Hand-over after the customer visit: palletizing robot

The customer packs cartons on a roller conveyor and stacks them by hand on floor pallets. They want a four-axis palletizing robot arm, with its own stand and a carton gripper. We expect to sell 300 a year as a middle-priced machine, so cost matters, but not above uptime.

**Work**
- Payload 110 kg at the tool face, gripper included. Reach 2.4 m from the turning axis.
- Cartons run from 400 × 300 mm and 15 kg to 600 × 400 mm and 40 kg. Some packs of the larger size weigh 85 kg and may move more slowly.
- Cartons stand tightly packed and stay level throughout. They may be turned by half a turn on the way.
- Carton tops lie 0.4 to 1.8 m above the floor, with centres 1.3 to 2.0 m from the axis. The robot must lift each carton 0.2 m above its place, on the top layer too.
- Pallets stand on three sides, so it needs 270° of swing.
- 400 ordinary cartons an hour, with a quarter turn between conveyor and pallet.
- Placing repeats within ±1 mm.

**Site**
- The stand and everything fixed to it fit a 1.25 m square of floor. The whole machine weighs at most 1.5 t, for the customer's forklift.
- 400 V three-phase, 10 kW. Compressed air at 6 bar through 10 mm tube.
- Dry, dusty hall, 5 to 40 °C.
- The customer has other tools, so the tool face must follow ISO 9409-1-100-6-M8.

**Safety**
- After an emergency stop or a mains failure the arm must not sink or drop its carton.
- The fence allows the arm to swing on by 75° at most after a stop.

The control cabinet stands apart and is quoted separately.

# The design

## What the cartons ask of the arm

The worst static case is 110 kg with the arm stretched out. The worst dynamic case is a stop at full reach. I set the waist's top speed at 145°/s (2.53 rad/s). A carton at 2.4 m then feels 2.53² × 2.4 = 15.4 m/s² outward. With the drive braking at its peak it also feels 5,900 / 1,440 × 2.4 = 9.8 m/s² along its path, 18.3 m/s² in all. The loaded inertia of 1,440 kg m² is an estimate.

## Four choices that fix the layout

| Question | Chosen | Rejected, and why |
|---|---|---|
| Keeping cartons level | Two loops of levelling rods | A driven tilt axis must hold 110 × 9.81 × 0.19 = 205 N m. Its motor and reducer, about 12 kg, come off the payload |
| Moving the forearm | Crank on the shoulder line, with a drive rod | A drive at the elbow weighs 44 + 25 = 69 kg and adds 69 × 9.81 × 0.94 = 640 N m to the shoulder |
| Reaching the stack's top | 700 mm table, shoulder 1,450 mm above the floor | With the base on the floor, the wrist must be 2,270 mm from the shoulder at the far top corner. The arms span 1,923 mm |
| Gripping | Suction from above | Side clamps need gaps between packed cartons |

The lower arm is 945 mm and the forearm 1,025 mm. The controller keeps the angle between them within 25 to 155°, because crank and rod lose their lever towards a straight line. At 155° the reach is 300 + 1,923 + 190 = 2,413 mm.

## Torque, axis by axis

| Axis | Needed | Given, rated / peak |
|---|---|---|
| Waist | Quarter turn in 1.8 s: 1,440 × 1.94 = 2,790 N m; 1,770 N m effective with two turns in 9 s | 1,990 / 5,900 N m |
| Shoulder | 2,510 N m to hold the load (estimate) | 3,100 / 7,800 N m |
| Crank | 1,350 N m to hold the load (estimate) | 3,100 / 7,800 N m |
| Flange | 85 kg pack, half a turn in 1 s: about 4 kg m² × 12.6 = 50 N m | 310 / 920 N m |

The drives are servos with cycloidal reducers, whose own bearings carry the links they drive. The shoulder manages without a counterbalance. Even the full payload in the full-speed stop tilts the flange bearings with only about 110 kg × 18.3 × 0.4 m = 805 N m, against 1,660 N m.

Nine M16 screws hold each arm link to its reducer. At 120 kN each and friction 0.15 they grip with 162 kN. The peak torque asks 7,800 / 0.09 = 87 kN. In the aluminium arm these screws go 44 mm deep into bosses.

## Rods and pivots

At 25 and 155° the crank's lever shrinks to 400 × sin 25° = 169 mm, so peak torque puts 46 kN into the drive rod. The rod bows away from the shoulder hub to clear it. Bending included, its iron channel sees about 65 MPa.

Every passive pivot has two opposed taper roller bearings, with a spacer between the inner rings that is ground to set the preload. Lip seals keep grease in, but have no dust lip yet.

## Running out of travel

Lower arm and crank carry dogs that meet polyurethane blocks 1.5° beyond each range. Pads on the drive rod's eyes do the same at both ends of the angle between the arms. The waist has a 40 mm pin. In a full-speed crash (½ × 1,440 × 2.53² = 4.6 kJ) it yields at 8 kN m, bends by 33° and is replaced.

## Holding a carton through a stop

Twelve 125 mm cups of 415 N give 4,980 N. At friction 0.5, a 40 kg carton in the full-speed stop needs 40 × (18.3 / 0.5 + 9.8) = 1,860 N. The 85 kg pack is limited to 90°/s, which cuts the 18.3 to 11.5 m/s², and needs 85 × (11.5 / 0.5 + 9.8) = 2,790 N. That is a margin of 1.8, and porous board asks for 2, so with these packs the controller must brake the waist with at most 2,300 N m, which still stops it within 45°: 7.1 m/s² in all, and 85 × (7.1 / 0.5 + 9.8) = 2,040 N. If the mains fail, the brake alone gives 32 × 142.4 = 4,560 N m: 9.6 m/s² in all, and 85 × (9.6 / 0.5 + 9.8) = 2,470 N. That margin of 2.0 hangs on the estimated inertia and on a brake that grips no harder than rated, so this stop is to be tested with a pack. The arm brakes, at 7,755 N m each, jolt the pack too: their share has still to be worked out, and weaker ones chosen if it breaks the margin. The smallest carton covers six cups, two in each of the three rows, so a flow valve at each cup shuts off the open ones.

## Materials and processes at 300 a year

Die-casting tools would not pay at this volume; sand moulds do.

| Pieces | Material | Process and its demands |
|---|---|---|
| Base, turntable, crank, drive rod, triangle, levelling rods | Ductile iron | Sand cast and machined: 1.5° draft, raised pads to face, tooling holes |
| Lower arm, forearm, wrist housing, connector box | Aluminium A356 | Sand cast and milled; the arms' 12 mm walls need cores and windows |
| Motor adapters | Cast iron | Sand cast, turned, drilled |
| Shafts, pins, waist gears | 42CrMo4 | Turned; gears hobbed and nitrided |
| Caps, spacers, tool flange | C45 | Turned; spacers between bearings ground |
| Table | S235 | Tube sawn, plate laser-cut, welded; robot seat then milled 1.5 mm deep |
| Window and motor covers | DC01 | Laser-cut; spun |
| Gripper post, plate, rails | Aluminium 6061, 6063 | Turned; laser-cut; extruded |

Servos, reducers, bearings, seals, buffers, connectors, cups and ejector are bought.

## Cables through the middle

The waist motor stands beside the axis and drives a 128-tooth gear through a 32-tooth pinion. That frees the centre for a tube of 70 mm bore, where the harness twists. The wrist's cables and air hose run inside both arms and pass the wrist in one free bow. At the gripper, hose and valve lead form a coil round the post that opens and closes as the flange turns.

## Assembly and service

The turntable, its reducer and the base go onto the table as one unit, then the waist motor. Lower arm and crank are set between the cheeks before their reducers come in from both sides. Forearm, drive rod, wrist, triangle and levelling rods follow, then the harness and the gripper.

The harness is drawn in as a finished loom, and its clips above the base are reached from outside or through the lower arm's covered window. The battery board comes out on its own lid. An 8 mm pin sets the zero of the waist and both arm axes, and a two-pin gauge that of the flange.

## Check against the brief

| Target | Verdict |
|---|---|
| 110 kg payload | Met by estimate: the shoulder holds 2,510 of 3,100 N m |
| 2.4 m reach | Met: 2,413 mm, at shoulder height |
| Stacking zone, 0.2 m lift | Met at all four corners: lower arm 13° back to 76° forward, forearm 11° up to 92° down |
| 270° swing, half turn of carton | Met: 330° and 600° |
| Level cartons | To be tested: estimated tilt 0.2° over conveyor and pallet, up to 0.8° with the forearm fully raised |
| 400 an hour | Waist torque suffices; cycle to be tested |
| ±1 mm | To be tested; encoders sit on the motors only |
| 1.25 m square | Met: 1,151 × 1,095 mm with feet and connectors |
| 1.5 t | Met by estimate: 1,280 kg |
| 10 kW | To be tested; the motors total 16 kW but do not peak together |
| ISO tool face | Met: six M8 on a 100 mm circle, 63 mm bore, 8 mm dowel |
| Holding 40 kg cartons and 85 kg packs | Met at friction 0.5 when the controller brakes, more gently for packs: 1,860 and 2,040 of 4,980 N. Packs stopped by the waist's brake alone need 2,470 N, which leaves nothing beyond the margin of 2, not even for the arm brakes: to be tested, as is peeling under tall packs |
| No sinking or dropping | Sinking met by estimate: arm brakes hold 55 × 141 = 7,755 N m, three times the load. Dropping missed when the mains fail: suction continues without power, but only while the air supply lasts; that time is to be tested. The machine has no air receiver yet: before release it needs one behind a non-return valve, standing apart like the cabinet and large enough to feed the ejector until the carton is supported from below. Its volume has still to be worked out: the ejector's air consumption times that wait, divided by the pressure drop that the grip can bear |
| 75° overrun | Brake alone: 4,600 J / (32 × 142.4) N m = 58°, plus its closing time; to be tested |
| 6 bar through 10 mm tube | The fittings match; the pressure left at the ejector must be worked out from its air consumption |
| Dust, 5 to 40 °C | Greased joints need seals with a dust lip (form AS) before release; motors and ejector to be tested |
| Middle price | Not costed; to be priced before release |
| Uptime | Not shown: the life of reducers, bearings and harness at 400 cartons an hour is still to be calculated |

Weak spots still open:
- The stop pin's socket may yield at its mouth in a crash, so it is gauged whenever the pin is replaced. It needs a steel bush or more depth, to be sized before release.
- The turntable's buffer ribs are only just fed in casting, so the first one is sectioned there. If it shows pores, the ribs need a feeder of their own.

design.py (build123d, millimetres) builds the pieces and their assembly, and ends with product, the parts list, where each made piece names the folder of its shop programs. Its other words: bodies: what moves as one, the first standing still; joins: how the copies of a body hold; joints: a tree, each at 0 in the pose drawn; stops: copies that meet at the end of a range; loops: pins that close a linkage; couples: gears, screws, belts and cables; cables: drawn only; order: each copy with the way it comes from, and how far; show: about six seconds of the product at work; stands: false if it is held, hung or bolted down; mounted: what a wall, door or bench holds; yearly: how many are made in a year; spec: the ratings, loads, sizes and flows of such a product; drives: what moves each axis; tools: tool points with their payload. Part 1 of 4:

FILE: design.py
"""Four-axis palletizing robot, 110 kg at 2.4 m, on its welded table, with a vacuum gripper for cartons."""

import functools
import math
from collections import namedtuple

from build123d import *


# ---------------------------------------------------------------- axes and pose
# A link is drawn in its side plane: x along it, y in that plane, z across the robot, toward the shoulder motor.
TABLE_H = 700
SHOULDER_OUT, SHOULDER_H = 300, 750  # from the waist axis and the table top
ARM_L, FOREARM_L, CRANK_L = 945, 1025, 400
WRIST_OUT, WRIST_DROP = 190, 250  # tool face from the wrist pivot
REAR_LEVER, REAR_ANGLE = 300, 30  # short side of the lower levelling loop
FRONT_LEVER, FRONT_ANGLE = 260, 143  # short side of the upper levelling loop
WAIST_TURN, ARM_LEAN, FOREARM_DROOP, FLANGE_TURN = 16, 16, 16, 254
WAIST_RANGE, FLANGE_RANGE = 165, 300
LEAN_RANGE, DROOP_RANGE = (-40, 85), (-20, 120)
OVERRUN, ZERO_LEAN, ZERO_DROOP = 1.5, 45, 15  # the stops lie this far beyond each range; the pose in which the arms are mastered

# ---------------------------------------------------------------- shop sizes
DRAFT, LEAD_IN, FIT = 1.5, 1, 0.03  # FIT comes off each pilot and pin
MILLED_PLAY = 0.1  # on a milled seat for a bought pilot
M5, N7 = 0.025, 0.035  # interference of a bearing on its shaft and in its housing
K5, M7 = 0.015, 0.02  # the lighter seats: of a cone on a through pin, and of the stub bearing in the crank
G14 = 13.16  # pipe thread G1/4
DATUM_D = 8  # reamed, for the machines' dowels and the mastering pin
PITCH = {3: 0.5, 4: 0.7, 5: 0.8, 6: 1, 8: 1.25, 10: 1.5, 12: 1.75, G14: 1.337, 16: 2, 20: 2.5}
TAP_DRILL = {3: 2.5, 4: 3.3, 5: 4.2, 6: 5, 8: 6.8, 10: 8.5, 12: 10.2, G14: 11.8, 16: 14, 20: 17.5}
CLEAR = {3: 3.4, 4: 4.5, 5: 5.5, 6: 6.6, 8: 9, 10: 11, 12: 13.5, 16: 17.5, 20: 22}
COUNTERBORE = {5: 10, 6: 11, 8: 14.5, 10: 18, 12: 20, 16: 26}
HEAD = {3: (5.5, 2.5), 4: (7, 3), 5: (8.5, 4), 6: (10, 5), 8: (13, 6), 10: (16, 8), 12: (18, 10), 16: (24, 14)}  # ISO 4762: head, key
COUNTERSINK = {10: (22.4, 6, 0.3)}  # ISO 10642: head, key, and how far it lies below the face
BUTTON = {4: (7.6, 2.2, 2.5), 5: (9.5, 2.75, 3)}  # ISO 7380: head, height, key
UP, DOWN = (Align.CENTER, Align.CENTER, Align.MIN), (Align.CENTER, Align.CENTER, Align.MAX)
FLIP = Rot(180, 0, 0)

# Each feature stands on a plane whose z points out of the metal.
Pad = namedtuple("Pad", "plane d height flare", defaults=[2])  # a round cast boss, faced
Seat = namedtuple("Seat", "plane steps")  # a stepped bore: (diameter, depth) from its mouth inward
Holes = namedtuple("Holes", "plane spots kind size depth sink", defaults=[0])  # tap, tap through, clear (sink: counterbore), countersunk, drill, ream


def polar(radius, angle):
    return radius * math.cos(math.radians(angle)), radius * math.sin(math.radians(angle))


def ring(pcd, count, first=0):
    return [polar(pcd / 2, first + 360 * k / count) for k in range(count)]


def corners(x, y):
    return [(x, y), (-x, y), (-x, -y), (x, -y)]


def box_outline(x, y, r):
    return [(*c, r) for c in corners(x - r, y - r)]


def top(z, x=0, y=0):
    return Plane((x, y, z), (1, 0, 0), (0, 0, 1))


def under(z, x=0, y=0):
    return Plane((x, y, z), (1, 0, 0), (0, 0, -1))


def sides(z, x=0, y=0):
    return [top(z, x, y), under(-z, x, y)]


def upward(y, x=0, z=0):
    """In a link's frame, a level face that looks up."""
    return Plane((x, y, z), (1, 0, 0), (0, 1, 0))


def downward(y, x=0, z=0):
    return Plane((x, y, z), (1, 0, 0), (0, -1, 0))


def flank(a, b, x, y, side):
    """The plane of a link's side that runs from a to b (x, z), at x and y; side 1 is near, -1 far."""
    slope = (b[1] - a[1]) / (b[0] - a[0])
    return Plane((x, y, side * (a[1] + slope * (x - a[0]))), (1, 0, side * slope), (-slope, 0, side))


def rounded(*points):
    """Circles for belt() that round the corners (x, y, radius) of an anticlockwise polygon."""
    circles = []
    for k, (x, y, r) in enumerate(points):
        corner = Vector(x, y)
        come, go = (corner - Vector(points[k - 1][:2])).normalized(), (Vector(points[(k + 1) % len(points)][:2]) - corner).normalized()
        centre = corner + (go - come).normalized() * r / math.sqrt((1 + come.dot(go)) / 2)
        circles.append((centre.X, centre.Y, math.copysign(r, come.cross(go).Z)))
    return circles


def mirrored(*half):
    """A link's plan from the corners (x, z, radius) of its near side, from +x to -x."""
    return rounded(*half, *[(x, -z, r) for x, z, r in reversed(half)])


REAR, FRONT = polar(REAR_LEVER, REAR_ANGLE), polar(FRONT_LEVER, FRONT_ANGLE)

# ---------------------------------------------------------------- bought drives
Servo = namedtuple("Servo", "frame flange body can length pilot pcd screw shaft reach key tapped")
WAIST_SERVO = Servo(142, 14, 268, 100, 280, 130, 165, 10, 28, 58, (8, 7, 40), 10)
MAIN_SERVO = Servo(200, 18, 150, 172, 215, 180, 215, 12, 35, 79, (10, 8, 50), 8)
WRIST_SERVO = Servo(100, 10, 160, 90, 185, 95, 115, 8, 19, 45, (6, 6, 32), 6)
PILOT_H, COLLAR_H, SHAFT_TAP = 4, 8, 24  # on each servo: pilot, shaft collar, tapped depth of the shaft's end
POWER_SOCKET, SIGNAL_SOCKET, SOCKET_H, PLUG_H, PLUG_OUT = 28, 20, 16, 32, 36
Reducer = namedtuple("Reducer", "case flange low high length hub bore pcd count screw centre crank_r crank_d post_r post_angles bolt fit dowel dowel_r")
WAIST_RV = Reducer(364, 430, 97, 135, 157, 300, 330, 398, 16, 12, 132, 102, 36, 122, (-17, 0, 17), 16, 0.15, (12, 30), 88)
MAIN_RV = Reducer(280, 330, 62, 92, 125, 232, 252, 305, 16, 12, 54, 62, 40, 90, (-18, 0, 18), 16, 0.04, (12, 30), 58)
WRIST_RV = Reducer(130, 160, 24, 40, 62, 108, 118, 146, 16, 6, 32, 29, 16, 41, (-14, 14), 8, 0.08, (6, 16), 27)
RV_STEP, RV_PILOT = 7, 3  # the case stands back from both ends of the carrier; depth of the output's pilot
# The pilot centres each output, so its dowel is a diamond pin that only clocks it: it is set with its lands across the radius
DIAMOND_LAND, DIAMOND_ANGLE, DIAMOND_FIT = {6: 1, 12: 2.5}, 60, 0.01  # its m6 shank is so much over size, and its g6 head under
WAIST_RATIO, MAIN_RATIO, WRIST_RATIO = 35.6, 141, 81
ORING, ORING_GROOVE, ORING_DEPTH = 3, 4, 2.4
BONDED_SEAL = {6: (6.7, 10, 1), 8: (8.7, 14, 1), 10: (10.7, 16, 1.5)}  # under the lightly tightened screws that draw a gear onto its motor: bore, outside, thickness
SCREW_RING = {8: (9, 2), 16: (18, 3)}  # O-rings round the output screws, in pockets, so that the joint closes metal on metal: bore, cord
HARD_WASHER = (30, 17, 0, 4)  # under the waist's M16
PLUG_L, PLUG_SINK = 10, 3  # taper plugs of the grease ways

# Taper roller bearings as catalogued, with the shoulder between the cups, the widest abutment that clears the cage, and the lip seal outside them
Taper = namedtuple("Taper", "bore od t b cup roller count angle lean apex s shoulder abutment land seal half")
ROD_BEARING = Taper(25, 47, 15, 15, 11.5, 5.2, 19, 16, 14, -65.2, 74.4, 41, 30, 30, 7, 29)  # 32005
FORK_BEARING = Taper(40, 68, 19, 19, 14.5, 6.6, 22, 13.86, 12.36, -114.3, 126.2, 60, 46, 50, 8, 50)  # 32008
ELBOW_BEARING = Taper(55, 100, 22.75, 21, 18, 10.6, 20, 14.93, 13.15, -154.3, 170.3, 88, 64, 70, 10, 70)  # 30211
# Cylindrical roller bearing NU211 C5: it floats, since the reducers place both links, and keeps 0.08 of radial play as fitted for the offset of their pilots
STUB_BORE, STUB_OD, STUB_W, STUB_RACE, STUB_ROLLER = 55, 100, 21, 66, 12
PINION_BEARING, GEAR_BEARING, HUB_BEARING = (50, 90, 20), (140, 175, 18), (105, 22, 13)  # ball bearings 6210 and 61828; bore, height and width of the waist reducer's own
SIDE_GAP, SEAL_SINK, SEAL_GAP, SHIM, SPACER_COLLAR, ROD_COLLAR = 3, 1, 1, 1, 8, 3
# By its tolerances and press fits each taper roller bearing asks 0.08 to 0.4 more of its spacer than its catalogued height does; bearings and spacers are drawn at the mean
TAPER_EXCESS = 0.25


def cone_back(b):
    return b.half - SEAL_SINK - b.seal - SEAL_GAP


def cup_back(b):
    return cone_back(b) - b.t - TAPER_EXCESS


def eye_seats(b, x=0, y=0, mid=0):
    """An eye bored from both sides for two cups and two seals."""
    steps = [(b.od - N7, b.half - cup_back(b)), (b.shoulder, b.half)]
    return [Seat(top(mid + b.half, x, y), steps), Seat(under(mid - b.half, x, y), steps)]


def bolt_spots(rv):
    return [polar(rv.post_r, post + a) for post in (60, 180, 300) for a in rv.post_angles]


def face_ring(rv):
    """Middle diameter of the O-ring in a reducer's output face."""
    return rv.hub - 2 * ORING_GROOVE


def case_spots(rv):
    return ring(rv.pcd, rv.count, 180 / rv.count)


def servo_spots(m):
    return ring(m.pcd, 4, 45)


def tooling(planes, spots, depth):
    """Holes by which fitted screws hold and locate a casting, so that all its set-ups share one datum"""
    return [Holes(plane, spots, "ream through", DATUM_D, depth) for plane in planes]


def outward(radius, angle, z):
    """A face that looks away from the z axis."""
    return Plane((*polar(radius, angle), z), (0, 0, 1), (*polar(1, angle), 0))


def zero_hole(plane, depth=10, d=DATUM_D):
    """One of the two holes that a pin lines up to master an axis"""
    return Holes(plane, [(0, 0)], "ream", d, depth)


def output_dowel(rv, plane):
    """The hole for the dowel that clocks a link on its reducer"""
    return Holes(plane, [polar(rv.dowel_r, 60)], "ream", rv.dowel[0], rv.dowel[1] / 2)


def ring_pockets(rv, plane):
    bore_d, cord = SCREW_RING[rv.bolt]
    return Holes(plane, bolt_spots(rv), "drill", bore_d + 2 * cord, cord * ORING_DEPTH / ORING)


def grease_drain(face, spot, deep, mouth, reach):
    """The outlet on a reducer's output side: a hole under a spur gear's pocket, the cross hole that meets it, and its thread"""
    return [Holes(face, [spot], "drill", 8, deep), Holes(mouth, [(0, 0)], "drill", TAP_DRILL[G14], reach), Holes(mouth, [(0, 0)], "tap", G14, PLUG_SINK + PLUG_L + 2)]


# Rubber-lined clips are wrapped round the finished harness and screwed down; each stands on a plane, with its loop along x
HOSE_CLIP, CLIP, WIDE_CLIP, TRUNK_CLIP, CLIP_BAND, CLIP_TAB, CLIP_SCREW = 17, 22, 30, 58, 2.5, 2, 6
GUARD_T = 2  # the liners of the cast openings


def clip_loop(d):
    return 0, d / 2 + 10, d / 2 + CLIP_BAND


def clip_hole(plane):
    return Holes(plane, [(0, 0)], "tap", CLIP_SCREW, 12)


# ---------------------------------------------------------------- pivots
Fork = namedtuple("Fork", "bearing face far cap pcd screw reach")
FORK, ELBOW = Fork(FORK_BEARING, 88, 88 + SHIM, 120, 80, 8, 70), Fork(ELBOW_BEARING, 110, 110, 170, 116, 10, 92)  # near and far face; reach: the pin's end inside the cap
CAP_T, PAD_H, CAP_SCREWS, END_PLAY = 14, 3, 6, 0.2
PIN_DOWEL, PIN_DOWEL_L, PIN_DOWEL_AT = 6, 16, (10, 0)  # keeps each fork's pin from turning in its far cap
PIN_DOWEL_HOLE = Holes(under(-FORK.reach), [PIN_DOWEL_AT], "ream", PIN_DOWEL, 9)
CAP_DOWEL_HOLE = Holes(under(FORK.reach + END_PLAY), [PIN_DOWEL_AT], "drill", PIN_DOWEL + 0.2, 8)
LEVER_T, LEVER_Z = 40, -247  # thickness at a levelling pin; middle plane of triangle and anchor
ROD_OFFSET = LEVER_T / 2 + SIDE_GAP + ROD_BEARING.half
REAR_ROD_Z, FRONT_ROD_Z, HORN_Z = LEVER_Z - ROD_OFFSET, LEVER_Z + ROD_OFFSET, LEVER_Z + 2 * ROD_OFFSET
HUB_MID = FORK_BEARING.half - LEVER_T / 2  # the triangle's bearings, from its middle plane
PIN_HEAD_D, PIN_HEAD_T, RETAINER_D, RETAINER_T, RETAINER_SCREW = 55, 6, 42, 6, 10
ELBOW_PINCH = 0.2  # the elbow's ring stands off the cheek, so that it bears on the shaft's collar
HUB_CAP_D, HUB_CAP_T, HUB_SCREW, SHAFT_COLLAR_D, SHAFT_COLLAR_T, ELBOW_RING_T = 92, 8, 12, 96, 8, 24
SPACER_FOOT, SPACER_SINK = (44, 6.5), 4  # a levelling pin's spacer bears on its lever with this foot, let in


def fork_features(f, x):
    planes = [top(f.face, x), under(-f.far, x)]
    pads = [Pad(p, f.cap + 2, 20) for p in planes]
    seats = [Seat(p, [(f.bearing.land, abs(p.origin.Z) - f.bearing.half - SIDE_GAP)]) for p in planes]
    return pads, seats, [Holes(p, ring(f.pcd, CAP_SCREWS), "tap", f.screw, 2.2 * f.screw) for p in planes]


def cap_holes(f, plane, t=CAP_T):
    return Holes(plane, ring(f.pcd, CAP_SCREWS), "clear", f.screw, t, f.screw + 0.5)


def lever_features(x, y, mid, near=False):
    """The pads and the bore for a levelling pin whose rod lies on the far side, or on the near."""
    pads = [Pad(top(mid + LEVER_T / 2, x, y), 62, 10), Pad(under(mid - LEVER_T / 2, x, y), 62, 10)]
    return pads, Seat(pads[not near].plane, [(SPACER_FOOT[0] + 1, SPACER_SINK), (ROD_BEARING.bore, LEVER_T)])


# ---------------------------------------------------------------- table, in its own frame
TABLE, TOP_T, TUBE, TUBE_WALL, TUBE_R = 1000, 19.05, 101.6, 4.76, 8
SPLAY, BEAM_X, VENT = 8, 130, 6  # legs lean out sideways
FOOT, FOOT_T, FOOT_IN, ANCHOR_AT, ANCHOR_D = 170, 12.7, 75, 55, 18
SKIM, SKIM_SIZE, SKIM_ISLAND = 1.5, (650, 35), (300, 20)  # the robot's seat is milled flat after welding: depth, and width and corner of its outer and inner edge
TOP_Z = TABLE_H + SKIM - TOP_T
LEG_H = TOP_Z - 2 * TUBE - FOOT_T
SPREAD = LEG_H * math.tan(math.radians(SPLAY))
SILL_L, BEAM_L, FRAME = TABLE + 2 * SPREAD, TABLE - 2 * TUBE, (TABLE - TUBE) / 2
LEG_L = LEG_H / math.cos(math.radians(SPLAY))

# ---------------------------------------------------------------- base, from the table top; its rear is +x
BASE_FOOT, BASE_FOOT_T, BASE_H, BASE_WALL, BASE_ROOF = 640, 35, 190, 16, 152
BASE_DRUM, BASE_ARM, BASE_ARM_W, BASE_REAR = 262, 295, 162, 288
RIB_T, RIB_TOP, RIB_TOE = 18, 305, 425
BASE_BOLTS = corners(275, 215) + corners(215, 275)
BASE_DOWELS, DOWEL_D, DOWEL_L = [(0, 298), (0, -298)], 16, 36
DOWEL_HOLE, DOWEL_SLOT, DOWEL_DEPTH = DOWEL_D + 0.05, DOWEL_D + 2, 22  # the base takes one dowel in a hole, and the other in a slot that points at it
# The waist's stop: the buffers take a slow overrun. At full speed and load (4.6 kJ with the drive train) the solid pin yields at 8 kN m and 120 kN, bends by 33 degrees, and is replaced.
STOP_R, STOP_D, STOP_L, STOP_SOCKET, STOP_SCREW = 272, 40, 100, 72, 10  # its socket and screw
BLOCK_X, BLOCK, BLOCK_FOOT, BLOCK_SPOTS, BLOCK_DOWELS = 258, (56, 44, 68), (96, 20), corners(16, 35), [(-14, 0), (14, 0)]  # its dowels
BUFFER_D, BUFFER_H, BUFFER_Z = 25, 20, 52
BUFFER_HOLES = [Holes(Plane((0, s * BLOCK[1] / 2, BUFFER_Z), (1, 0, 0), (0, s, 0)), [(0, 0)], "tap", 6, 12) for s in (1, -1)]
TUBE_OD, TUBE_ID, TUBE_PILOT, TUBE_FLANGE, TUBE_FLANGE_T, TUBE_PCD, TUBE_L = 80, 69.85, 86, 114, 8, 101, 312  # cable tube
TUBE_GROOVE_Z = 20
BOX_W, BOX_H, BOX_L, BOX_Z, BOX_WALL, BOX_FLOOR, BOX_R = 236, 144, 174, 113, 9, 12, 14
BOX_SPOTS, PLATE_SPOTS, BOX_WINDOW = corners(85, 36), corners(105, 59), (130, 64, 12)
RATING_PLATE, RATING_T, RATING_SPOTS, RATING_AT = (88, 72, 3), 0.91, corners(38, 30), 100  # blank, on the box's near side
RATING_FACE = Plane(((BOX_L - RATING_AT) * math.tan(math.radians(DRAFT)) - BOX_W / 2, 0, RATING_AT), (0, 1, 0), (-1, 0, -math.tan(math.radians(DRAFT))))
RATING_HOLES = Holes(RATING_FACE, RATING_SPOTS, "tap through", 4, BOX_WALL)
PLATE_T, HAN_X, HAN, HAN_CUT, HAN_SPOTS = 4.76, (-68, -14), (43, 115, 29), (35, 86), corners(16, 51.5)  # size 16B housings
HOOD_H, HOOD_PEGS, AIR_AT, AIR_THREAD = 92, (30, 38), (64, -44), 20
EARTH_SCREW, EARTH_AT, BASE_EARTH_AT, TAG_W, TAG_T, TAG_BARREL, TAG_L = 6, (30, -52), (125, 48), 10, 1.7, 5.5, 18  # earth points on the plate and in the base, with their ring terminals
TOOTHED_OD, TOOTHED_T = 11, 0.7  # DIN 6798 A, as tightened
BOARD, BOARD_T, BOARD_AT, BOARD_SPOTS, BOARD_PLUG, STANDOFF = (76, 56), 1.6, (55, 17), corners(33.5, 23.5), (-26, -12), 10
LID, LID_WINDOW, LID_SPOTS = (86, 82, 5), (79, 59, 2), corners(30, 35.5)  # the board comes out on its own lid
CELL_Y, CELL_PEG, CELL_PEG_D = 9, (23.25, -6), 2.6  # the AA holder and its two pegs
BASE_SEAT = Pad(top(BASE_H + RV_PILOT), 326, 10, 20)
BASE_ROOF_PAD = Pad(under(BASE_ROOF), 300, 10, 20)
BASE_STOP_PAD = [(BLOCK_X - 2 + x, y, r) for x, y, r in box_outline(BLOCK[0] / 2 + 3, BLOCK_FOOT[0] / 2 + 4, 4)]
LUG, LUG_ANGLE = (281, 20, 16, 46), 25  # the turntable's zero lug: reach, half width, from, to
LUG_AT, BASE_DRAIN_AT = polar(LUG[0] - LUG[1], LUG_ANGLE), (-51, 120)
BASE_CLIP_PAD = Pad(under(144, 195, clip_loop(TRUNK_CLIP)[1]), 26, 14, 10)
BASE_SEATS = [Seat(BASE_SEAT.plane, [(WAIST_RV.hub, RV_PILOT)]), Seat(BASE_ROOF_PAD.plane, [(TUBE_PILOT, BASE_H - BASE_ROOF)])]
BASE_DOWEL_SEAT, BASE_DOWEL_SLOT = Seat(under(0, *BASE_DOWELS[0]), [(DOWEL_HOLE, DOWEL_DEPTH)]), under(0, *BASE_DOWELS[1])
BASE_BACK, BASE_FLAT_Z = Plane((BASE_REAR, 0, BOX_Z), (0, 1, 0), (1, 0, 0)), BASE_FOOT_T + 4
SPOTFACE_D, BOLT_SEAT, WASHER = 42, BASE_FOOT_T - 2, (37, 21, 0, 3)
BASE_HOLES = dict(
    bolts=Holes(top(BOLT_SEAT), BASE_BOLTS, "clear", 20, BOLT_SEAT),
    carrier=Holes(BASE_ROOF_PAD.plane, bolt_spots(WAIST_RV), "drill through", WAIST_RV.bolt + 1, BASE_H - BASE_ROOF),
    tube=Holes(BASE_ROOF_PAD.plane, ring(TUBE_PCD, 4, 45), "tap", 5, 11), stop=Holes(top(BASE_H, BLOCK_X), BLOCK_SPOTS, "tap", 12, 24),
    stop_dowels=Holes(top(BASE_H, BLOCK_X), BLOCK_DOWELS, "ream", DOWEL_D, DOWEL_L / 2), dowel=output_dowel(WAIST_RV, top(BASE_H)), zero=zero_hole(top(BASE_H - PAD_H, *LUG_AT), 16),
    box=Holes(BASE_BACK, BOX_SPOTS, "tap", 8, 16), clip=clip_hole(BASE_CLIP_PAD.plane), earth=Holes(BASE_ROOF_PAD.plane, [BASE_EARTH_AT], "tap", EARTH_SCREW, 13))
BASE_TOOLING = tooling([top(BASE_H)], [(-215, 110), (-215, -110), (215, 110), (215, -110)], BASE_H - BASE_ROOF)
BASE_RINGS = ring_pockets(WAIST_RV, top(BASE_H))
BASE_DRAIN_WELL = Holes(upward(BASE_ARM - 4, BASE_DRAIN_AT[0], (BASE_H + BASE_ROOF) / 2), [(0, 0)], "drill", 20, 62)  # shortens the cross hole
BASE_DRAIN = [BASE_DRAIN_WELL, *grease_drain(top(BASE_H), BASE_DRAIN_AT, 22, BASE_DRAIN_WELL.plane.offset(-BASE_DRAIN_WELL.depth), BASE_ARM - BASE_DRAIN_WELL.depth - BASE_DRAIN_AT[1] + 3)]
TOP_HOLES = [Holes(top(TOP_T), BASE_BOLTS, "clear", 20, TOP_T), Holes(top(TOP_T), BASE_DOWELS, "ream through", DOWEL_D, TOP_T)]
TOP_TOOLING = tooling([top(TOP_T)], corners(40, 100), TOP_T)
BLOCK_HOLES, BLOCK_DOWEL_HOLES = Holes(top(BLOCK_FOOT[1]), BLOCK_SPOTS, "clear", 12, BLOCK_FOOT[1]), Holes(under(0), BLOCK_DOWELS, "ream", DOWEL_D + FIT, DOWEL_L / 2 + 2)
TUBE_HOLES = Holes(under(-TUBE_FLANGE_T), ring(TUBE_PCD, 4, 45), "clear", 5, TUBE_FLANGE_T)
BOX_HOLES = [Holes(top(BOX_FLOOR), BOX_SPOTS, "clear", 8, BOX_FLOOR), Holes(top(BOX_L), PLATE_SPOTS, "tap", 6, 14)]
PLATE_HOLES = [Holes(top(PLATE_T), [(at + x, y) for at in HAN_X for x, y in HAN_SPOTS], "tap through", 4, PLATE_T),
               Holes(top(PLATE_T), [(BOARD_AT[0] + x, BOARD_AT[1] + y) for x, y in LID_SPOTS], "tap through", 4, PLATE_T)]
LID_HOLES = Holes(top(PLATE_T), BOARD_SPOTS, "tap through", 3, PLATE_T)

# ---------------------------------------------------------------- turntable, from the middle of its underside
DECK_Z = BASE_H + WAIST_RV.high
DECK_R, DECK_H, DECK_ROOF, GEAR_ROOM, GEAR_ROOM_FLOOR = 240, 130, 104, 204, 42
SHOULDER = (-SHOULDER_OUT, SHOULDER_H - DECK_Z)
# The levelling anchor is bolted to the far leg, so that the spindle reaches the waist motor's pad
ANCHOR_Z, ANCHOR_T, ANCHOR_SCREW, ANCHOR_R = LEVER_Z + LEVER_T / 2, 26, 12, 210
ANCHOR_SCREWS, ANCHOR_DOWELS = [polar(ANCHOR_R, 50), (ANCHOR_R, 0), (215, -125), (250, -228)], [polar(ANCHOR_R, 25), (232, -178)]
OUTPUT_Z, BOSS_R, BOSS_IN, BOSS_OUT, LEG_IN, LEG_OUT = 110, 186, 135, 240, 180, 220
NEAR_LEG = [(-330, 124, 20), (-12, 112, 8), (*SHOULDER, BOSS_R - 6)]
FAR_LEG = [(-330, 124, 20), (-16, 112, 8), *[(SHOULDER[0] + x, SHOULDER[1] + y, 26) for x, y in (ANCHOR_SCREWS[1], ANCHOR_DOWELS[0], ANCHOR_SCREWS[0])], (*SHOULDER, BOSS_R - 6)]
ANCHOR_OUTLINE = [(*ANCHOR_SCREWS[3], 30), (*REAR, 42), (*ANCHOR_SCREWS[0], 19), (0, 0, -BOSS_R - 4), (*ANCHOR_SCREWS[2], 22)]
SHELF = [(-338, 119, 17), (-110, 119, 17)]  # carries both legs ahead of the drum
NOSE_FOOT, NOSE_HEAD = (-STOP_R + 14, 0, 48), (-215, 0, 140)
NOSE_FLOOR, NOSE_POCKET = STOP_SOCKET + 12, ([(-282, 0, 16), (-230, -62, 12), (-230, 62, 12)], [(-282, 0, 56), (-240, -90, 26), (-240, 90, 26)])
# The nose is cored out: a well on each side of the stop pin's socket, and the socket itself, which is cast smaller
NOSE_WELLS, WELL_R, WELL_FLOOR, WELL_EDGE = [[(-234, side * z) for z in (42, 58)] for side in (1, -1)], 15, 36, 5
SOCKET_CORE = (34, 30, 64)  # across its mouth and its end, and deep
MODULE, PINION_TEETH, GEAR_TEETH, BACKLASH, PINION_ANGLE = 2.5, 32, 128, 0.12, 65
PINION_X, PINION_Y = polar(MODULE * (PINION_TEETH + GEAR_TEETH) / 2, PINION_ANGLE)
MOTOR_PAD, MOTOR_PAD_H, MOTOR_PLATE, MOTOR_PLATE_T, MOTOR_PLATE_R, PLATE_SPIGOT = 142, 165, (176, 150), 25, 12, (90, 12)
GEAR_Y, GEAR_W, GEAR_BORE, GEAR_HUB, GEAR_PCD, GEAR_SEAT, GEAR_DISH = 70, 25, 90, 130, 110, 15, (280, 10)
GEAR_SHOULDER, GEAR_NECK_BORE, PINION_SHOULDER, PINION_PLUG_T = (148, 3), 126, (57, 6), 12  # each gear runs in a bearing in the turntable, just above its teeth
PINION_LOW, PINION_W, PINION_POCKET = GEAR_Y - 2, GEAR_W + 5, (46, 24)
PINION_L = MOTOR_PAD_H + MOTOR_PLATE_T - COLLAR_H - PINION_LOW
TUBE_SEAL = (TUBE_OD, 100, 10)
CABLE_EYE_R, NEAR_EYE, FAR_EYE = 26, (-305, 178), (-130, 185)  # cable ways through the legs
GEAR_BEARING_Y, GEAR_BOSS_Y = GEAR_Y + GEAR_W + GEAR_SHOULDER[1], DECK_ROOF - 5
SEAL_Y, DECK_PAD = GEAR_BEARING_Y + GEAR_BEARING[2] + TUBE_SEAL[2] + 2, Pad(upward(DECK_H + 3 * PAD_H), 204, 14, 20)
MOTOR_FACE = upward(MOTOR_PAD_H, PINION_X, -PINION_Y)
CHEEK_SEATS = [Seat(p, [(MAIN_RV.flange + 2, BOSS_OUT - OUTPUT_Z - MAIN_RV.low), (MAIN_RV.case, BOSS_OUT - BOSS_IN)]) for p in sides(BOSS_OUT, *SHOULDER)]
CHEEK_HOLES = [Holes(p, case_spots(MAIN_RV), "tap", MAIN_RV.screw, 23) for p in sides(OUTPUT_Z + MAIN_RV.low, *SHOULDER)]
ANCHOR_PIN_PADS, ANCHOR_SEAT = lever_features(*REAR, LEVER_Z)
ANCHOR_PADS = [Pad(top(ANCHOR_Z, *spot), 36, PAD_H + 1) for spot in ANCHOR_SCREWS + ANCHOR_DOWELS]
ANCHOR_TOOLING = tooling([top(ANCHOR_Z - PAD_H)], [(264, 65), (258, -60), (264, -135)], ANCHOR_T - PAD_H)
ANCHOR_HOLES = Holes(under(ANCHOR_Z - ANCHOR_T), [(x, -y) for x, y in ANCHOR_SCREWS], "clear", ANCHOR_SCREW, ANCHOR_T, ANCHOR_SCREW + 1)
ANCHOR_DOWEL_SEATS = [Seat(top(ANCHOR_Z, *spot), [(DOWEL_HOLE, DOWEL_L / 2 + 2)]) for spot in ANCHOR_DOWELS]
LEG_PADS = [Pad(under(ANCHOR_Z, SHOULDER[0] + x, SHOULDER[1] + y), 36, 12) for x, y in ANCHOR_SCREWS + ANCHOR_DOWELS]
LEG_HOLES = [Holes(under(ANCHOR_Z, *SHOULDER), ANCHOR_HOLES.spots, "tap", ANCHOR_SCREW, 26), Holes(under(ANCHOR_Z, *SHOULDER), [(x, -y) for x, y in ANCHOR_DOWELS], "ream", DOWEL_D, DOWEL_L / 2)]
DECK_LAND = Pad(downward(0), WAIST_RV.flange + 6, 2 * PAD_H)  # faced for the reducer
DECK_SEATS = dict(reducer=Seat(downward(0), [(WAIST_RV.case, 36)]), stop=Seat(downward(0, -STOP_R), [(STOP_D, STOP_SOCKET)]),
                  gear=Seat(downward(GEAR_BOSS_Y), [(d, y - GEAR_BOSS_Y) for d, y in ((GEAR_BEARING[1] + FIT, SEAL_Y - TUBE_SEAL[2] - 1), (TUBE_SEAL[1], SEAL_Y), (TUBE_PILOT, DECK_PAD.plane.origin.Y))]),
                  pinion=Seat(MOTOR_FACE, [(PINION_BEARING[1] + FIT, MOTOR_PAD_H - DECK_ROOF + 2)]))
DECK_HOLES = dict(case=Holes(downward(0), case_spots(WAIST_RV), "tap", WAIST_RV.screw, 25), stop=Holes(upward(NOSE_FLOOR, -STOP_R), [(0, 0)], "clear", STOP_SCREW, NOSE_FLOOR - STOP_SOCKET),
                  motor=Holes(MOTOR_FACE, servo_spots(WAIST_SERVO), "tap", WAIST_SERVO.screw, 20))
# Three M16 eyebolts lift the robot, with its lower arm upright and its forearm folded
LIFT_PADS = [*[Pad(upward(SHOULDER[1] + BOSS_R + 1, SHOULDER[0] + 58, s * (BOSS_IN + 22)), 36, 23) for s in (1, -1)], Pad(upward(DECK_H + 16, 185, 20), 40, 20, 10)]
LIFT_HOLES = [Holes(pad.plane, [(0, 0)], "tap", 16, 27) for pad in LIFT_PADS]
# A lug on each ring guides the mastering pin: the near one into the crank, the far one into the lower arm
ZERO_R, ZERO_LUG_R, ZERO_LUG_T, ZERO_LUGS = 208, 14, 36, [(1, 0), (-1, 90 + ZERO_LEAN)]
ZERO_HOLES = [Holes(Pos(*SHOULDER) * sides(BOSS_IN + ZERO_LUG_T, *polar(ZERO_R, angle))[side < 0], [(0, 0)], "ream through", DATUM_D, ZERO_LUG_T) for side, angle in ZERO_LUGS]
# Lower arm and crank each carry two dogs, which meet two buffers on a rib between ring and shelf
# At full speed and load an axis brings 1200 J at most: 825 of motion, and 375 as the load sinks. A buffer takes 1250 J in 30 mm, or 8 degrees, with 95 kN at the end, which
# asks 85 MPa of the arm's dog; the drive's peak torque presses it with 7.5 MPa.
STOP_PAD, STOP_PAD_R, STOP_PLATE_T, STOP_FACES = (115, 45, 65), 210, 5, {-1: 291, 1: 237}  # long, wide and high; its middle; the angles of the faces that end each range
DOG_TOP = BOSS_IN - 3
DOG_LOW, DOG_REACH, DOG_TIP, DOG_ROOT = DOG_TOP - STOP_PAD[1], 270, 44, 112
STOPS = [(side, sense) for side in (1, -1) for sense in (-1, 1)]
STOP_SEATS = [Plane(Pos(*SHOULDER) * Rot(0, 0, STOP_FACES[sense]) * Pos(STOP_PAD_R, sense * STOP_PAD[2], side * (DOG_LOW + DOG_TOP) / 2) * Rot(90 * sense, 0, 0)) for side, sense in STOPS]
STOP_PAD_HOLES = Holes(top(STOP_PAD[2]), [(-32, 0), (32, 0)], "clear", 8, STOP_PAD[2], STOP_PAD[2] - STOP_PLATE_T)
RIB_HOLES = [Holes(plane, STOP_PAD_HOLES.spots, "tap", STOP_PAD_HOLES.size, 17) for plane in STOP_SEATS]
RIB_FRONT, RIB_REAR = ([(*tuple(Vector(r, sense * STOP_PAD[2]).rotate(Axis.Z, STOP_FACES[sense]))[:2], round_r) for r, round_r in ((136, 2), (end, 5))] for sense, end in ((1, 280), (-1, 300)))
STOP_RIB, STOP_WEB = rounded(*RIB_FRONT, (-42, -304, 5), *RIB_REAR[::-1]), [(-22, -174, 13), (-43, -287, 13)]
# Grease is pumped in at the base until it comes out of the roof's port, and then of the vents over the gear's bearing and at the lip of the pinion's seal
# Then the vents are plugged and 1 l is drawn off at the base, with the roof's port open: every reducer keeps a tenth of its room as air for the grease to swell into, and is plugged warm.
GREASE_PAD, GEAR_VENT_AT, PINION_VENT_Y = Pad(upward(DECK_H + PAD_H, 120, 115), 30, 14, 20), (66, 0), MOTOR_PAD_H - PLATE_SPIGOT[1] - 2
GREASE_HOLES = [Holes(plane, [spot], "tap through", G14, depth) for plane, spot, depth in (
    (GREASE_PAD.plane, (0, 0), DECK_H + PAD_H - DECK_ROOF), (DECK_PAD.plane, GEAR_VENT_AT, DECK_PAD.plane.origin.Y - SEAL_Y + TUBE_SEAL[2] + 1),
    (under(-PINION_Y - MOTOR_PAD / 2, PINION_X, PINION_VENT_Y), (0, 0), (MOTOR_PAD - PINION_BEARING[1]) / 2 + 1))]
DECK_CLIPS = [(-120, 20, 0), (-112, 116, 32), (-68, -128, 132)]  # x, z and swing of the posts for the wrist's, the near and the far cables
DECK_POSTS = [Pad(Plane(Pos(x, 164, z) * Rot(0, swing, 0) * Rot(-90, 0, 0)), 24, 36, 8) for x, z, swing in DECK_CLIPS]
DECK_TOOLING = [*tooling([upward(SHELF[0][1] + SHELF[0][2])], [(SHELF[0][0], z) for z in (-78, -64, 64, 78)], 2 * SHELF[0][2] + 1), *tooling([upward(LUG[3])], [LUG_AT], LUG[3] - LUG[2]),
                *[Holes(upward(WELL_FLOOR), ends, "clear", DATUM_D, WELL_FLOOR) for ends in NOSE_WELLS]]  # these also drain the nose's pocket
LEG_TOOLING = [Holes(top(z), spots, "ream through", DATUM_D, LEG_OUT - LEG_IN) for z, spots in ((LEG_OUT, [(-365, 225), (-175, 235)]), (-LEG_IN, [(-365, 225), (-175, 235), (-80, 365), (-97, 470), (-130, 550)]))]
WEEP_BORE, WEEP_D = 56, 5  # the dry room between each input seal and its servo, and the hole that lets a leak out of the waist's
MOTOR_PLATE_SEAT = Seat(top(MOTOR_PLATE_T), [(WAIST_SERVO.pilot + MILLED_PLAY, PILOT_H + 1), (WEEP_BORE, MOTOR_PLATE_T + PLATE_SPIGOT[1])])
MOTOR_PLATE_SEAL = Seat(under(-PLATE_SPIGOT[1]), [(FORK_BEARING.od, FORK_BEARING.seal)])  # in the spigot's end, where the grease reaches its lip
MOTOR_PLATE_WEEP = Holes(outward(MOTOR_PLATE[1] / 2, 90, 7), [(0, 0)], "drill through", WEEP_D, (MOTOR_PLATE[1] - WEEP_BORE) / 2)
MOTOR_PLATE_RING = 108  # middle diameter of the O-ring round its spigot
MOTOR_PLATE_HOLES = Holes(top(MOTOR_PLATE_T), servo_spots(WAIST_SERVO), "clear", WAIST_SERVO.screw, MOTOR_PLATE_T)
GEAR_HOLES = Holes(top(GEAR_W), ring(GEAR_PCD, 6), "clear", 8, GEAR_W - GEAR_SEAT)
STOP_PIN_HOLE = Holes(under(-STOP_SOCKET), [(0, 0)], "tap", STOP_SCREW, 26)

# ---------------------------------------------------------------- shoulder drives, from the reducer's output face
ADAPTER_RIM, ADAPTER_STEP, ADAPTER_TOP = 136, 152, 170
ADAPTER_OUTSIDE = [(MAIN_RV.flange, MAIN_RV.high, ADAPTER_RIM), (280, ADAPTER_RIM, ADAPTER_STEP), (262, ADAPTER_STEP, ADAPTER_TOP)]
ADAPTER_BORES = [(MAIN_RV.case, 122), (256, 130), (180, 143), (WEEP_BORE, 151), (FORK_BEARING.od, ADAPTER_TOP - PILOT_H - 1), (MAIN_SERVO.pilot, ADAPTER_TOP)]
ADAPTER_HOLES = dict(case=Holes(top(ADAPTER_RIM), case_spots(MAIN_RV), "clear", MAIN_RV.screw, ADAPTER_RIM - MAIN_RV.high, 13),
                     motor=Holes(top(ADAPTER_TOP), servo_spots(MAIN_SERVO), "tap", MAIN_SERVO.screw, 21),
                     grease=Holes(top(ADAPTER_TOP), [(0, 116), (0, -116)], "tap through", G14, ADAPTER_TOP - ADAPTER_BORES[1][1]))
WEEP_GROOVE, WEEP_ANGLE = (6.35, 8), -105  # under the servo's flange, it lets a leak run out below before it reaches the brake: width and depth
COVER_T, COVER_ID, COVER_L, COVER_R, COVER_SCREW_Z = 1.52, MAIN_SERVO.can + 0.6, 64, 8, 12
COVER_SCREWS = [Plane((*polar(COVER_ID / 2 + COVER_T, a), COVER_SCREW_Z), (0, 0, 1), (*polar(1, a), 0)) for a in (90, 210, 330)]
STUB_FACE, STUB_FLANGE, STUB_T, STUB_PILOT, STUB_PCD, STUB_SHOULDER, STUB_Z = -38, 110, 12, 60, 88, 64, -67
STUB_HOLES = Holes(under(STUB_FACE - STUB_T), ring(STUB_PCD, 4, 45), "clear", 8, STUB_T, 8.5)


def output_features(plane, thread):
    """The pad of a link that a main reducer drives; the plane lies in the reducer's output face."""
    return Pad(plane.offset(RV_PILOT), 250, 34), Seat(plane.offset(RV_PILOT), [(MAIN_RV.hub, RV_PILOT)]), Holes(plane, bolt_spots(MAIN_RV), "tap", MAIN_RV.bolt, thread)


# ---------------------------------------------------------------- lower arm, from the shoulder; +y is its front
WALL, EDGE_R, ROOM_R, SHEET = 12, 18, 8, 1.9  # walls
ARM_FOOT_R, ARM_HEAD_R, ARM_SIDE = 140, 85, ELBOW_BEARING.half - PAD_H
ARM_OUTLINE = [(0, 0, ARM_FOOT_R), (260, -485, -400), (ARM_L, 0, ARM_HEAD_R), (790, 671, -600)]
ARM_ROOM = [(0, 0, ARM_FOOT_R - WALL), (260, -485, -400 - WALL), (800, -6, 66)]
ARM_ROOM_END = [(790, -6, 60), (876, -52, 16), (ARM_L, 0, -66), (872, 44, 15)]
ARM_SLOPE = ((150, OUTPUT_Z - PAD_H), (735, ARM_SIDE))
ARM_PLAN = rounded((-200, STUB_FACE + PAD_H, 30), (175, STUB_FACE + PAD_H, 200), (310, -ARM_SIDE, 200), (1100, -ARM_SIDE, 30), (1100, ARM_SIDE, 30), (*ARM_SLOPE[1], 500), (*ARM_SLOPE[0], 500), (-200, ARM_SLOPE[0][1], 30))
ARM_COVER, ARM_LAP = [(-95, 0, 38), (105, 0, 29)], 15
ARM_COVER_SPOTS = [(-125, 0), (126, 0), (5, 26), (5, -26)]
ARM_WINDOW = flank(*ARM_SLOPE, 525, 0, 1)
INLET_ANGLE = 165
ARM_INLET, ARM_OUTLET, WAY_HALF = [(*polar(r, INLET_ANGLE), 30) for r in (175, 105)], [(800, 25, 28), (850, 100, 28)], 26  # cable ways
ARM_BUMPS = [[(x - 22, -80, 13), (x + 22, -80, 13)] for x in (265, 770)]
ARM_THREAD, ARM_PAD_T, ARM_BOSS = 48, 30, (18, 63)  # radius and height of the bosses in which the M16 go 44 deep; the aluminium then strips at 210 kN, above their breaking load
ARM_PAD, ARM_SEAT, ARM_HOLES = output_features(top(OUTPUT_Z), ARM_THREAD)
DRAIN_R, DRAIN_ANGLE = 92, 120
ARM_DOWEL, ARM_DRAIN = output_dowel(MAIN_RV, ARM_HOLES.plane), grease_drain(ARM_HOLES.plane, polar(DRAIN_R, DRAIN_ANGLE), 33, outward(ARM_FOOT_R, DRAIN_ANGLE, OUTPUT_Z - 30), ARM_FOOT_R - DRAIN_R + 7)
ARM_ZERO_PAD = Pad(under(-48, ZERO_R), 24, 18, 10)
ARM_ZERO = Holes(ARM_ZERO_PAD.plane, [(0, 0)], "ream through", DATUM_D, 26)
ARM_DOGS = [(STOP_FACES[sense] - 90 - limit - sense * OVERRUN, sense, (10, 175)) for limit, sense in zip(LEAN_RANGE, (-1, 1))]  # angle of the face, way of the blow, heel
# Between the arms, a pad on either eye of the drive rod meets the arm's back just beyond 25 and 155 degrees, over two ribs, and passes the blow straight to its pin
# One axis at full speed brings 465 J against the other; a pad takes 690 in 14 mm, before any two castings touch.
NOSE_PAD, NOSE_Y, BACK_RIBS = (76, 72, 28), 53, [[(x + s * 22, y, 7) for y in (-100, -48)] for x in (364, 582) for s in (1, -1)]
ARM_STUB_PAD, ARM_STUB_SEAT = Pad(under(STUB_FACE), STUB_FLANGE + 6, 26), Seat(under(STUB_FACE), [(STUB_PILOT, 26)])
ARM_STUB_HOLES = Holes(under(STUB_FACE), STUB_HOLES.spots, "tap", 8, 16)
ARM_EYE_PADS, ARM_EYE_SEATS = [Pad(p, 128, 8, 20) for p in sides(ELBOW_BEARING.half, ARM_L)], eye_seats(ELBOW_BEARING, ARM_L)
ARM_COVER_HOLES = Holes(ARM_WINDOW, ARM_COVER_SPOTS, "tap through", 5, WALL)
ARM_CLIP_HOLES = Holes(top(WALL - ARM_SIDE), [(435, -13), (535, -12)], "tap through", CLIP_SCREW, WALL)

# ---------------------------------------------------------------- crank, from the shoulder
FORK_IN, FORK_SIDE, FORK_R = FORK_BEARING.half + SIDE_GAP, FORK.face - PAD_H, 65
CRANK_FAR = [(0, 0, 127), (180, 150, 260), (CRANK_L, 0, FORK_R), (250, 165, -150)]
CRANK_NEAR = [(215, -58, 42), (CRANK_L, 0, FORK_R)]
CRANK_BRIDGE, CRANK_RECESS = [(205, -60, 24), (288, -44, 22)], (64, 108, 12)  # recess round the stub's bearing: radii and depth
CRANK_PAD, CRANK_SEAT, CRANK_HOLES = output_features(under(-OUTPUT_Z), 30)
CRANK_DOWEL, CRANK_ZERO = output_dowel(MAIN_RV, CRANK_HOLES.plane), zero_hole(top(FORK_SIDE, *polar(ZERO_R, -ZERO_DROOP)), 16)
CRANK_DRAIN = grease_drain(CRANK_HOLES.plane, polar(DRAIN_R, DRAIN_ANGLE), 16, outward(124, -DRAIN_ANGLE, 13 - OUTPUT_Z), 124 - DRAIN_R + 7)
CRANK_DOGS = [(STOP_FACES[sense] - limit - sense * OVERRUN, sense, (60, 100)) for limit, sense in zip(DROOP_RANGE, (-1, 1))]
CRANK_STUB_SEAT = Seat(top(-FORK_IN), [(STUB_OD - M7, STUB_W - STUB_Z - FORK_IN), (STUB_OD - 12, STUB_W - STUB_Z - FORK_IN + 4)])
CRANK_FORK = fork_features(FORK, CRANK_L)
CRANK_TOOLING = [Holes(top(z), spots, "ream through", DATUM_D, FORK_SIDE - FORK_IN) for z, spots in ((FORK_SIDE, [(310, 8)]), (-FORK_IN, [(310, 8), (205, 4), (158, 12)]))]

# ---------------------------------------------------------------- drive rod, from the crank pin; +y is its front
ROD_SIDE, ROD_SHANK = FORK_BEARING.half - PAD_H, 32
ROD_OUTLINE = [(0, 0, 52), (520, 4930, 5000), (ARM_L, -3, 55), (380, 1306, -1300)]
ROD_PLAN = mirrored((1050, ROD_SIDE, 20), (870, ROD_SIDE, 80), (780, ROD_SHANK, 150), (165, ROD_SHANK, 150), (75, ROD_SIDE, 80), (-100, ROD_SIDE, 20))
ROD_GROOVE, ROD_GROOVE_H = [(245, -28, 12), (515, -33, 17)], 7
ROD_CHANNEL, ROD_WALL = [(82, -17, 20), (520, 4930, 4984), (860, -23, 20), (860, 80, 20), (82, 80, 20)], 17  # open toward the arm
ROD_PADS = [Pad(p, 84, 8, 20) for x in (0, ARM_L) for p in sides(FORK_BEARING.half, x)]
ROD_SEATS = eye_seats(FORK_BEARING) + eye_seats(FORK_BEARING, ARM_L)
ROD_TOOLING = [Holes(top(z), [(185, -10), (735, -5), (760, -5)], "ream through", DATUM_D, ROD_WALL + 2) for z in (ROD_SHANK + 1, ROD_WALL + 1 - ROD_SHANK)]

# ---------------------------------------------------------------- forearm, from the elbow; the wrist is at -x
ELBOW_IN, ELBOW_SIDE = ELBOW_BEARING.half + SIDE_GAP, ELBOW.face - PAD_H

FORE_OUTLINE = [(-FOREARM_L, 0, FORK_R), (-965, -14, 64), (-790, -355, -300), (-190, -110, -115), (0, 0, 100), (165, -110, -85), (CRANK_L, 0, 68), (-130, -1250, 1408), (-850, 574, -500)]
FORE_NECK, FORE_WAIST, FORE_FLARE = (-865, 54), (-410, 68), (-130, ELBOW_SIDE)
FORE_PLAN = mirrored((520, FORK_SIDE, 30), (335, FORK_SIDE, 150), (205, ELBOW_SIDE, 200), (*FORE_FLARE, 200), (*FORE_WAIST, 200), (*FORE_NECK, 60), (-940, FORK_SIDE, 50), (-1150, FORK_SIDE, 30))
ELBOW_GAP = rounded((-205, -130, 20), (388, -130, 20), (388, -45, 12), (345, -45, 10), (175, 108, 60), (-205, 138, 30))  # clears the arm until the nose pad has given its 14 mm
TAIL_GAP = rounded((110, -130, 20), (500, -130, 20), (500, 130, 20), (320, 130, 12), (320, 66, 12), (225, 98, 150), (110, 121, 20))
WRIST_GAP = rounded((-1120, -105, 20), (-948, -105, 20), (-948, 105, 20), (-1120, 105, 20))
FORE_ROOM = [(-955, 0, 42), (-790, 14, 50), (-215, 78, 62), (-420, 52, 66)]
FORE_ROOM_PLAN = mirrored((-100, ELBOW_IN - 4, 10), (-290, ELBOW_IN - 4, 200), (FORE_WAIST[0], FORE_WAIST[1] - WALL, 200), (FORE_NECK[0], FORE_NECK[1] - WALL, 200), (-1100, FORE_NECK[1] - WALL, 10))
FORE_COVER, FORE_COVER_SPOTS = [(-50, 0, 21), (50, 0, 21)], [(-62, 0), (62, 0)]
FORE_OPENING, FORE_OUTLET = [(-38, 0, 14), (38, 0, 14)], [(-30, 0, 26), (30, 0, 26)]  # the harness leaves by the far side, through a way that passes its plugs
*FORE_WINDOWS, FORE_WAY = [Plane(flank(*slope, x, y, side).location * Rot(0, 0, side * tilt)) for side in (1, -1)  # the far ones
                           for slope, x, y, tilt in (((FORE_WAIST, FORE_FLARE), -315, 84, 7), ((FORE_NECK, FORE_WAIST), -765, 22, 6))]
FORE_FORKS = [fork_features(FORK, -FOREARM_L), fork_features(ELBOW, 0), fork_features(FORK, CRANK_L)]
FORE_TOOLING = [Holes(top(z), [spot], "ream through", DATUM_D, depth) for spot, half, depth in (((-560, 40), 66, 18), ((150, 30), ELBOW_SIDE, 56)) for z in (half, depth - half)]
FORE_COVER_HOLES = [Holes(p, FORE_COVER_SPOTS, "tap through", 5, 2 * WALL) for p in FORE_WINDOWS]
FORE_POST = Pad(under(-ELBOW.face, -870, 21), 24, 58, DRAFT)  # holds the harness outside the wrist's cap

# ---------------------------------------------------------------- levelling: triangle from the elbow, rods from one eye
TRIANGLE_WINDOW, TRIANGLE_HALF = [(0, 82, 22), (150, 118, 10), (-120, 130, 10)], 16
TRIANGLE_LEVERS = [lever_features(*REAR, 0), lever_features(*FRONT, 0, near=True)]
TRIANGLE_PADS = [Pad(top(HUB_MID + FORK_BEARING.half), 88, 70), Pad(under(-LEVER_T / 2), 96, 10)]
TRIANGLE_SEATS = eye_seats(FORK_BEARING, mid=HUB_MID)
TRIANGLE_TOOLING = tooling([top(TRIANGLE_HALF)], [(-105, 88), (135, 72)], 2 * TRIANGLE_HALF)
LINK_EYE_R, LINK_DEPTH, LINK_HALF = 37, 19, 15


def link_tooling(length):
    return tooling([top(LINK_HALF)], [(70, 0), (length - 70, 0)], 2 * LINK_HALF)


def link_features(length):
    return [Pad(p, 2 * LINK_EYE_R - 2, ROD_BEARING.half) for x in (0, length) for p in sides(ROD_BEARING.half, x)], eye_seats(ROD_BEARING) + eye_seats(ROD_BEARING, length)


# ---------------------------------------------------------------- wrist, from its pivot
TOOL_D, TOOL_T, TOOL_PCD, TOOL_BORE, TOOL_BORE_H, TOOL_DOWEL = 125, 24, 100, 63, 8, 8  # ISO 9409-1-100-6-M8
WRIST_OUTPUT = TOOL_T - RV_PILOT - WRIST_DROP
BOWL_FOOT, BOWL_FLOOR, BOWL_RIM = WRIST_OUTPUT + WRIST_RV.high, -137, -36
BOWL_R, BOWL_FOOT_R, BOWL_RIM_R, BOWL_BELLY, NECK_BLEND = 114, 85, 104, -98, 35
BOWL_ROOM_R = 85, 87  # at the floor and over the rim: the wall round the servo carries the levelling rod's pull from horn to neck
NECK_OUTLINE = [(-140, -120, 45), (-20, -120, -60), (0, 0, 56), (-118, -76, 36)]
HORN_OUTLINE = [(-WRIST_OUT, -88, 50), (*FRONT, 38)]
HORN_ROOT = [(-WRIST_OUT, -88, 53), (40 - WRIST_OUT, -50, 12), (-40 - WRIST_OUT, -50, 12)]
HORN_POCKET = [(x - WRIST_OUT, -88, 24) for x in (-6, 6)]  # cores out the horn's root from the bowl
NECK_POCKET, NECK_HALF = [(-60, -46, 14), (-76, 14, 16)], 30
WRIST_PADS, WRIST_EYE_SEATS = [Pad(p, 84, 8, 20) for p in sides(FORK_BEARING.half)], eye_seats(FORK_BEARING)
HORN_PADS, HORN_SEAT = lever_features(*FRONT, HORN_Z)
BOWL_UNDER, BOWL_INSIDE = downward(BOWL_FOOT, -WRIST_OUT), upward(BOWL_FLOOR, -WRIST_OUT)
BOWL_SEATS = [Seat(BOWL_UNDER, [(WRIST_RV.case, 26)]), Seat(BOWL_INSIDE, [(WRIST_SERVO.pilot, PILOT_H + 1), (ROD_BEARING.od, 18), (36, BOWL_FLOOR - BOWL_FOOT - 26)])]
BOWL_HOLES = [Holes(BOWL_UNDER, case_spots(WRIST_RV), "tap", WRIST_RV.screw, 16), Holes(BOWL_INSIDE, servo_spots(WRIST_SERVO), "tap", WRIST_SERVO.screw, 17)]
BOWL_FACE = Seat(BOWL_INSIDE.offset(PAD_H), [(138, PAD_H)])
BOWL_PADS, HORN_CLIP_PAD = [Pad(p, 26, 22, 10) for p in sides(108, -WRIST_OUT, -160)], Pad(top(HORN_Z + LEVER_T / 2, -WRIST_OUT, 62), 24, 6, 10)
HOSE_PAD, HOSE_DIP = Pad(top(108, -WRIST_OUT - 50, -154), 22, 40, 4), 25  # holds the upper end of the gripper's coiled lines
BOWL_GREASE = [holes for pad in BOWL_PADS for holes in (Holes(pad.plane, [(0, 0)], "drill", TAP_DRILL[G14], 50), Holes(pad.plane, [(0, 0)], "tap", G14, 15))]
# The reducer's seat is the housing's datum: four holes round it hold the housing for the motor's seat, and three across it for the pivot
BOWL_TOOLING = tooling([BOWL_UNDER], ring(156, 4, 45), BOWL_FACE.plane.origin.Y - BOWL_FOOT)
NECK_TOOLING = [*[Holes(top(z), [(-62, -42)], "ream through", DATUM_D, FORK_BEARING.half - NECK_HALF) for z in (FORK_BEARING.half - PAD_H, -NECK_HALF + PAD_H)],
                *tooling([top(HORN_Z + LEVER_T / 2 - PAD_H)], [(-WRIST_OUT, 5), (-WRIST_OUT - 10, 100)], LEVER_T - 2 * PAD_H)]
TOOL_HOLES = dict(output=Holes(under(0), bolt_spots(WRIST_RV), "clear", WRIST_RV.bolt, TOOL_T - RV_PILOT, 10),
                  tool=Holes(under(0), ring(TOOL_PCD, 6, 30), "tap", 8, 14), dowel=Holes(under(0), [(TOOL_PCD / 2, 0)], "ream", TOOL_DOWEL, 10))
TOOL_RINGS, TOOL_OUTPUT_DOWEL = ring_pockets(WRIST_RV, top(TOOL_T - RV_PILOT)), output_dowel(WRIST_RV, top(TOOL_T - RV_PILOT))
TOOL_DRAIN = grease_drain(top(TOOL_T - RV_PILOT), polar(WRIST_RV.post_r, 120), 12, outward(TOOL_D / 2, 120, 11), 26)
FLANGE_ZERO_ANGLE = 300  # at the flange's zero a two-pin gauge enters its rim and the bowl above it
TOOL_ZERO, BOWL_ZERO = zero_hole(outward(TOOL_D / 2, FLANGE_ZERO_ANGLE, 11), 7, 6), zero_hole(upward(BOWL_BELLY, -WRIST_OUT).location * outward(BOWL_R, FLANGE_ZERO_ANGLE - 180, 0), 6, 6)

# ---------------------------------------------------------------- gripper, from the tool face
# Twelve cups of 415 N give 4980 N, and 350 N m against peeling. The worst case is the stop button, at full reach and friction 0.5: a 45 kg carton at the waist's full speed
# (15.4 m/s2 outward, 9.8 braking) then needs 2100 N and 165 N m; 95 kg, the most that the payload leaves, swung at 90 degrees a second (5.9 and 3.8) needs 2280 N and 135 N m.
# If the mains fail and the brakes alone stop the waist (7.7), the 95 kg need 2780 N.
POST_L, POST_D, POST_FLANGE_T, POST_PCD, POST_SPIGOT = 82, 72, 12, 50, (24, 8)
GRIP_PLATE, GRIP_T, GRIP_CLIP_AT = (344, 316), 12.7, (0, -147)
RAIL_L, RAIL_W, RAIL_H, RAIL_R, RAIL_Y, RAIL_BORE, PORT_X = 460, 50, 34, 3, (130, 0, -130), TAP_DRILL[G14], 195
CUP_X, RAIL_SPOTS = (-PORT_X, -PORT_X / 3, PORT_X / 3, PORT_X), corners(110, 16)
EJECTOR, EJECTOR_X, EJECTOR_SPOTS = (40, 180, 72), 150, [(0, 60), (0, -60)]
SUPPLY_PORT, VACUUM_PORTS, EJECTOR_SOCKET = top(EJECTOR[2], 0, -30), [top(EJECTOR[2], 0, y) for y in (76, 48, -76)], top(EJECTOR[2], 0, 12)
CUP_D, CUP_H, CUP_NECK, CUP_WALL, CUP_POST, CUP_FOLD, CUP_HEX_H = 125, 48, 8, 6, 56, 115, 6
# A flow valve between rail and cup shuts at 11 l/min, and the ejector draws 50 through each with all twelve open. Once shut it leaks 4:
# a 400 x 300 carton covers six cups, and its own 25 l/min and the other six take half of what the ejector gives at 0.6 bar.
VALVE_H, STEM_L = 14, 9.5  # and the threaded stem of each
COIL_R, COIL_TURNS, COIL_PITCH, COIL_TOP = 68, 4.5, 11.5, -WRIST_DROP - 20  # the air hose's coil round the post
POST_HOLES = dict(tool=Holes(under(-POST_FLANGE_T), TOOL_HOLES["tool"].spots, "clear", 8, POST_FLANGE_T), plate=Holes(under(-POST_L), ring(POST_PCD, 4, 45), "tap", 10, 21),
                  dowel=Holes(under(-POST_FLANGE_T), TOOL_HOLES["dowel"].spots, "ream through", TOOL_DOWEL, POST_FLANGE_T))
GRIP_HOLES = [Holes(under(0), POST_HOLES["plate"].spots, "countersunk", 10, GRIP_T), Holes(top(GRIP_T), [(x, y + at) for at in RAIL_Y for x, y in RAIL_SPOTS], "tap through", 6, GRIP_T),
              Holes(top(GRIP_T, EJECTOR_X), EJECTOR_SPOTS, "clear", 5, GRIP_T), Holes(top(GRIP_T), [(0, 0)], "ream through", POST_SPIGOT[0], GRIP_T),
              Holes(top(GRIP_T), [GRIP_CLIP_AT], "tap through", CLIP_SCREW, GRIP_T)]
RAIL_HOLES = [Holes(under(-RAIL_H / 2), RAIL_SPOTS, "clear", 6, RAIL_H), Holes(top(RAIL_H / 2), [(PORT_X, 0)], "tap", G14, 12), Holes(under(-RAIL_H / 2), [(x, 0) for x in CUP_X], "tap", G14, 12),
              *[Holes(Plane((s * RAIL_L / 2, 0, 0), (0, 1, 0), (s, 0, 0)), [(0, 0)], "tap", G14, 15) for s in (1, -1)]]
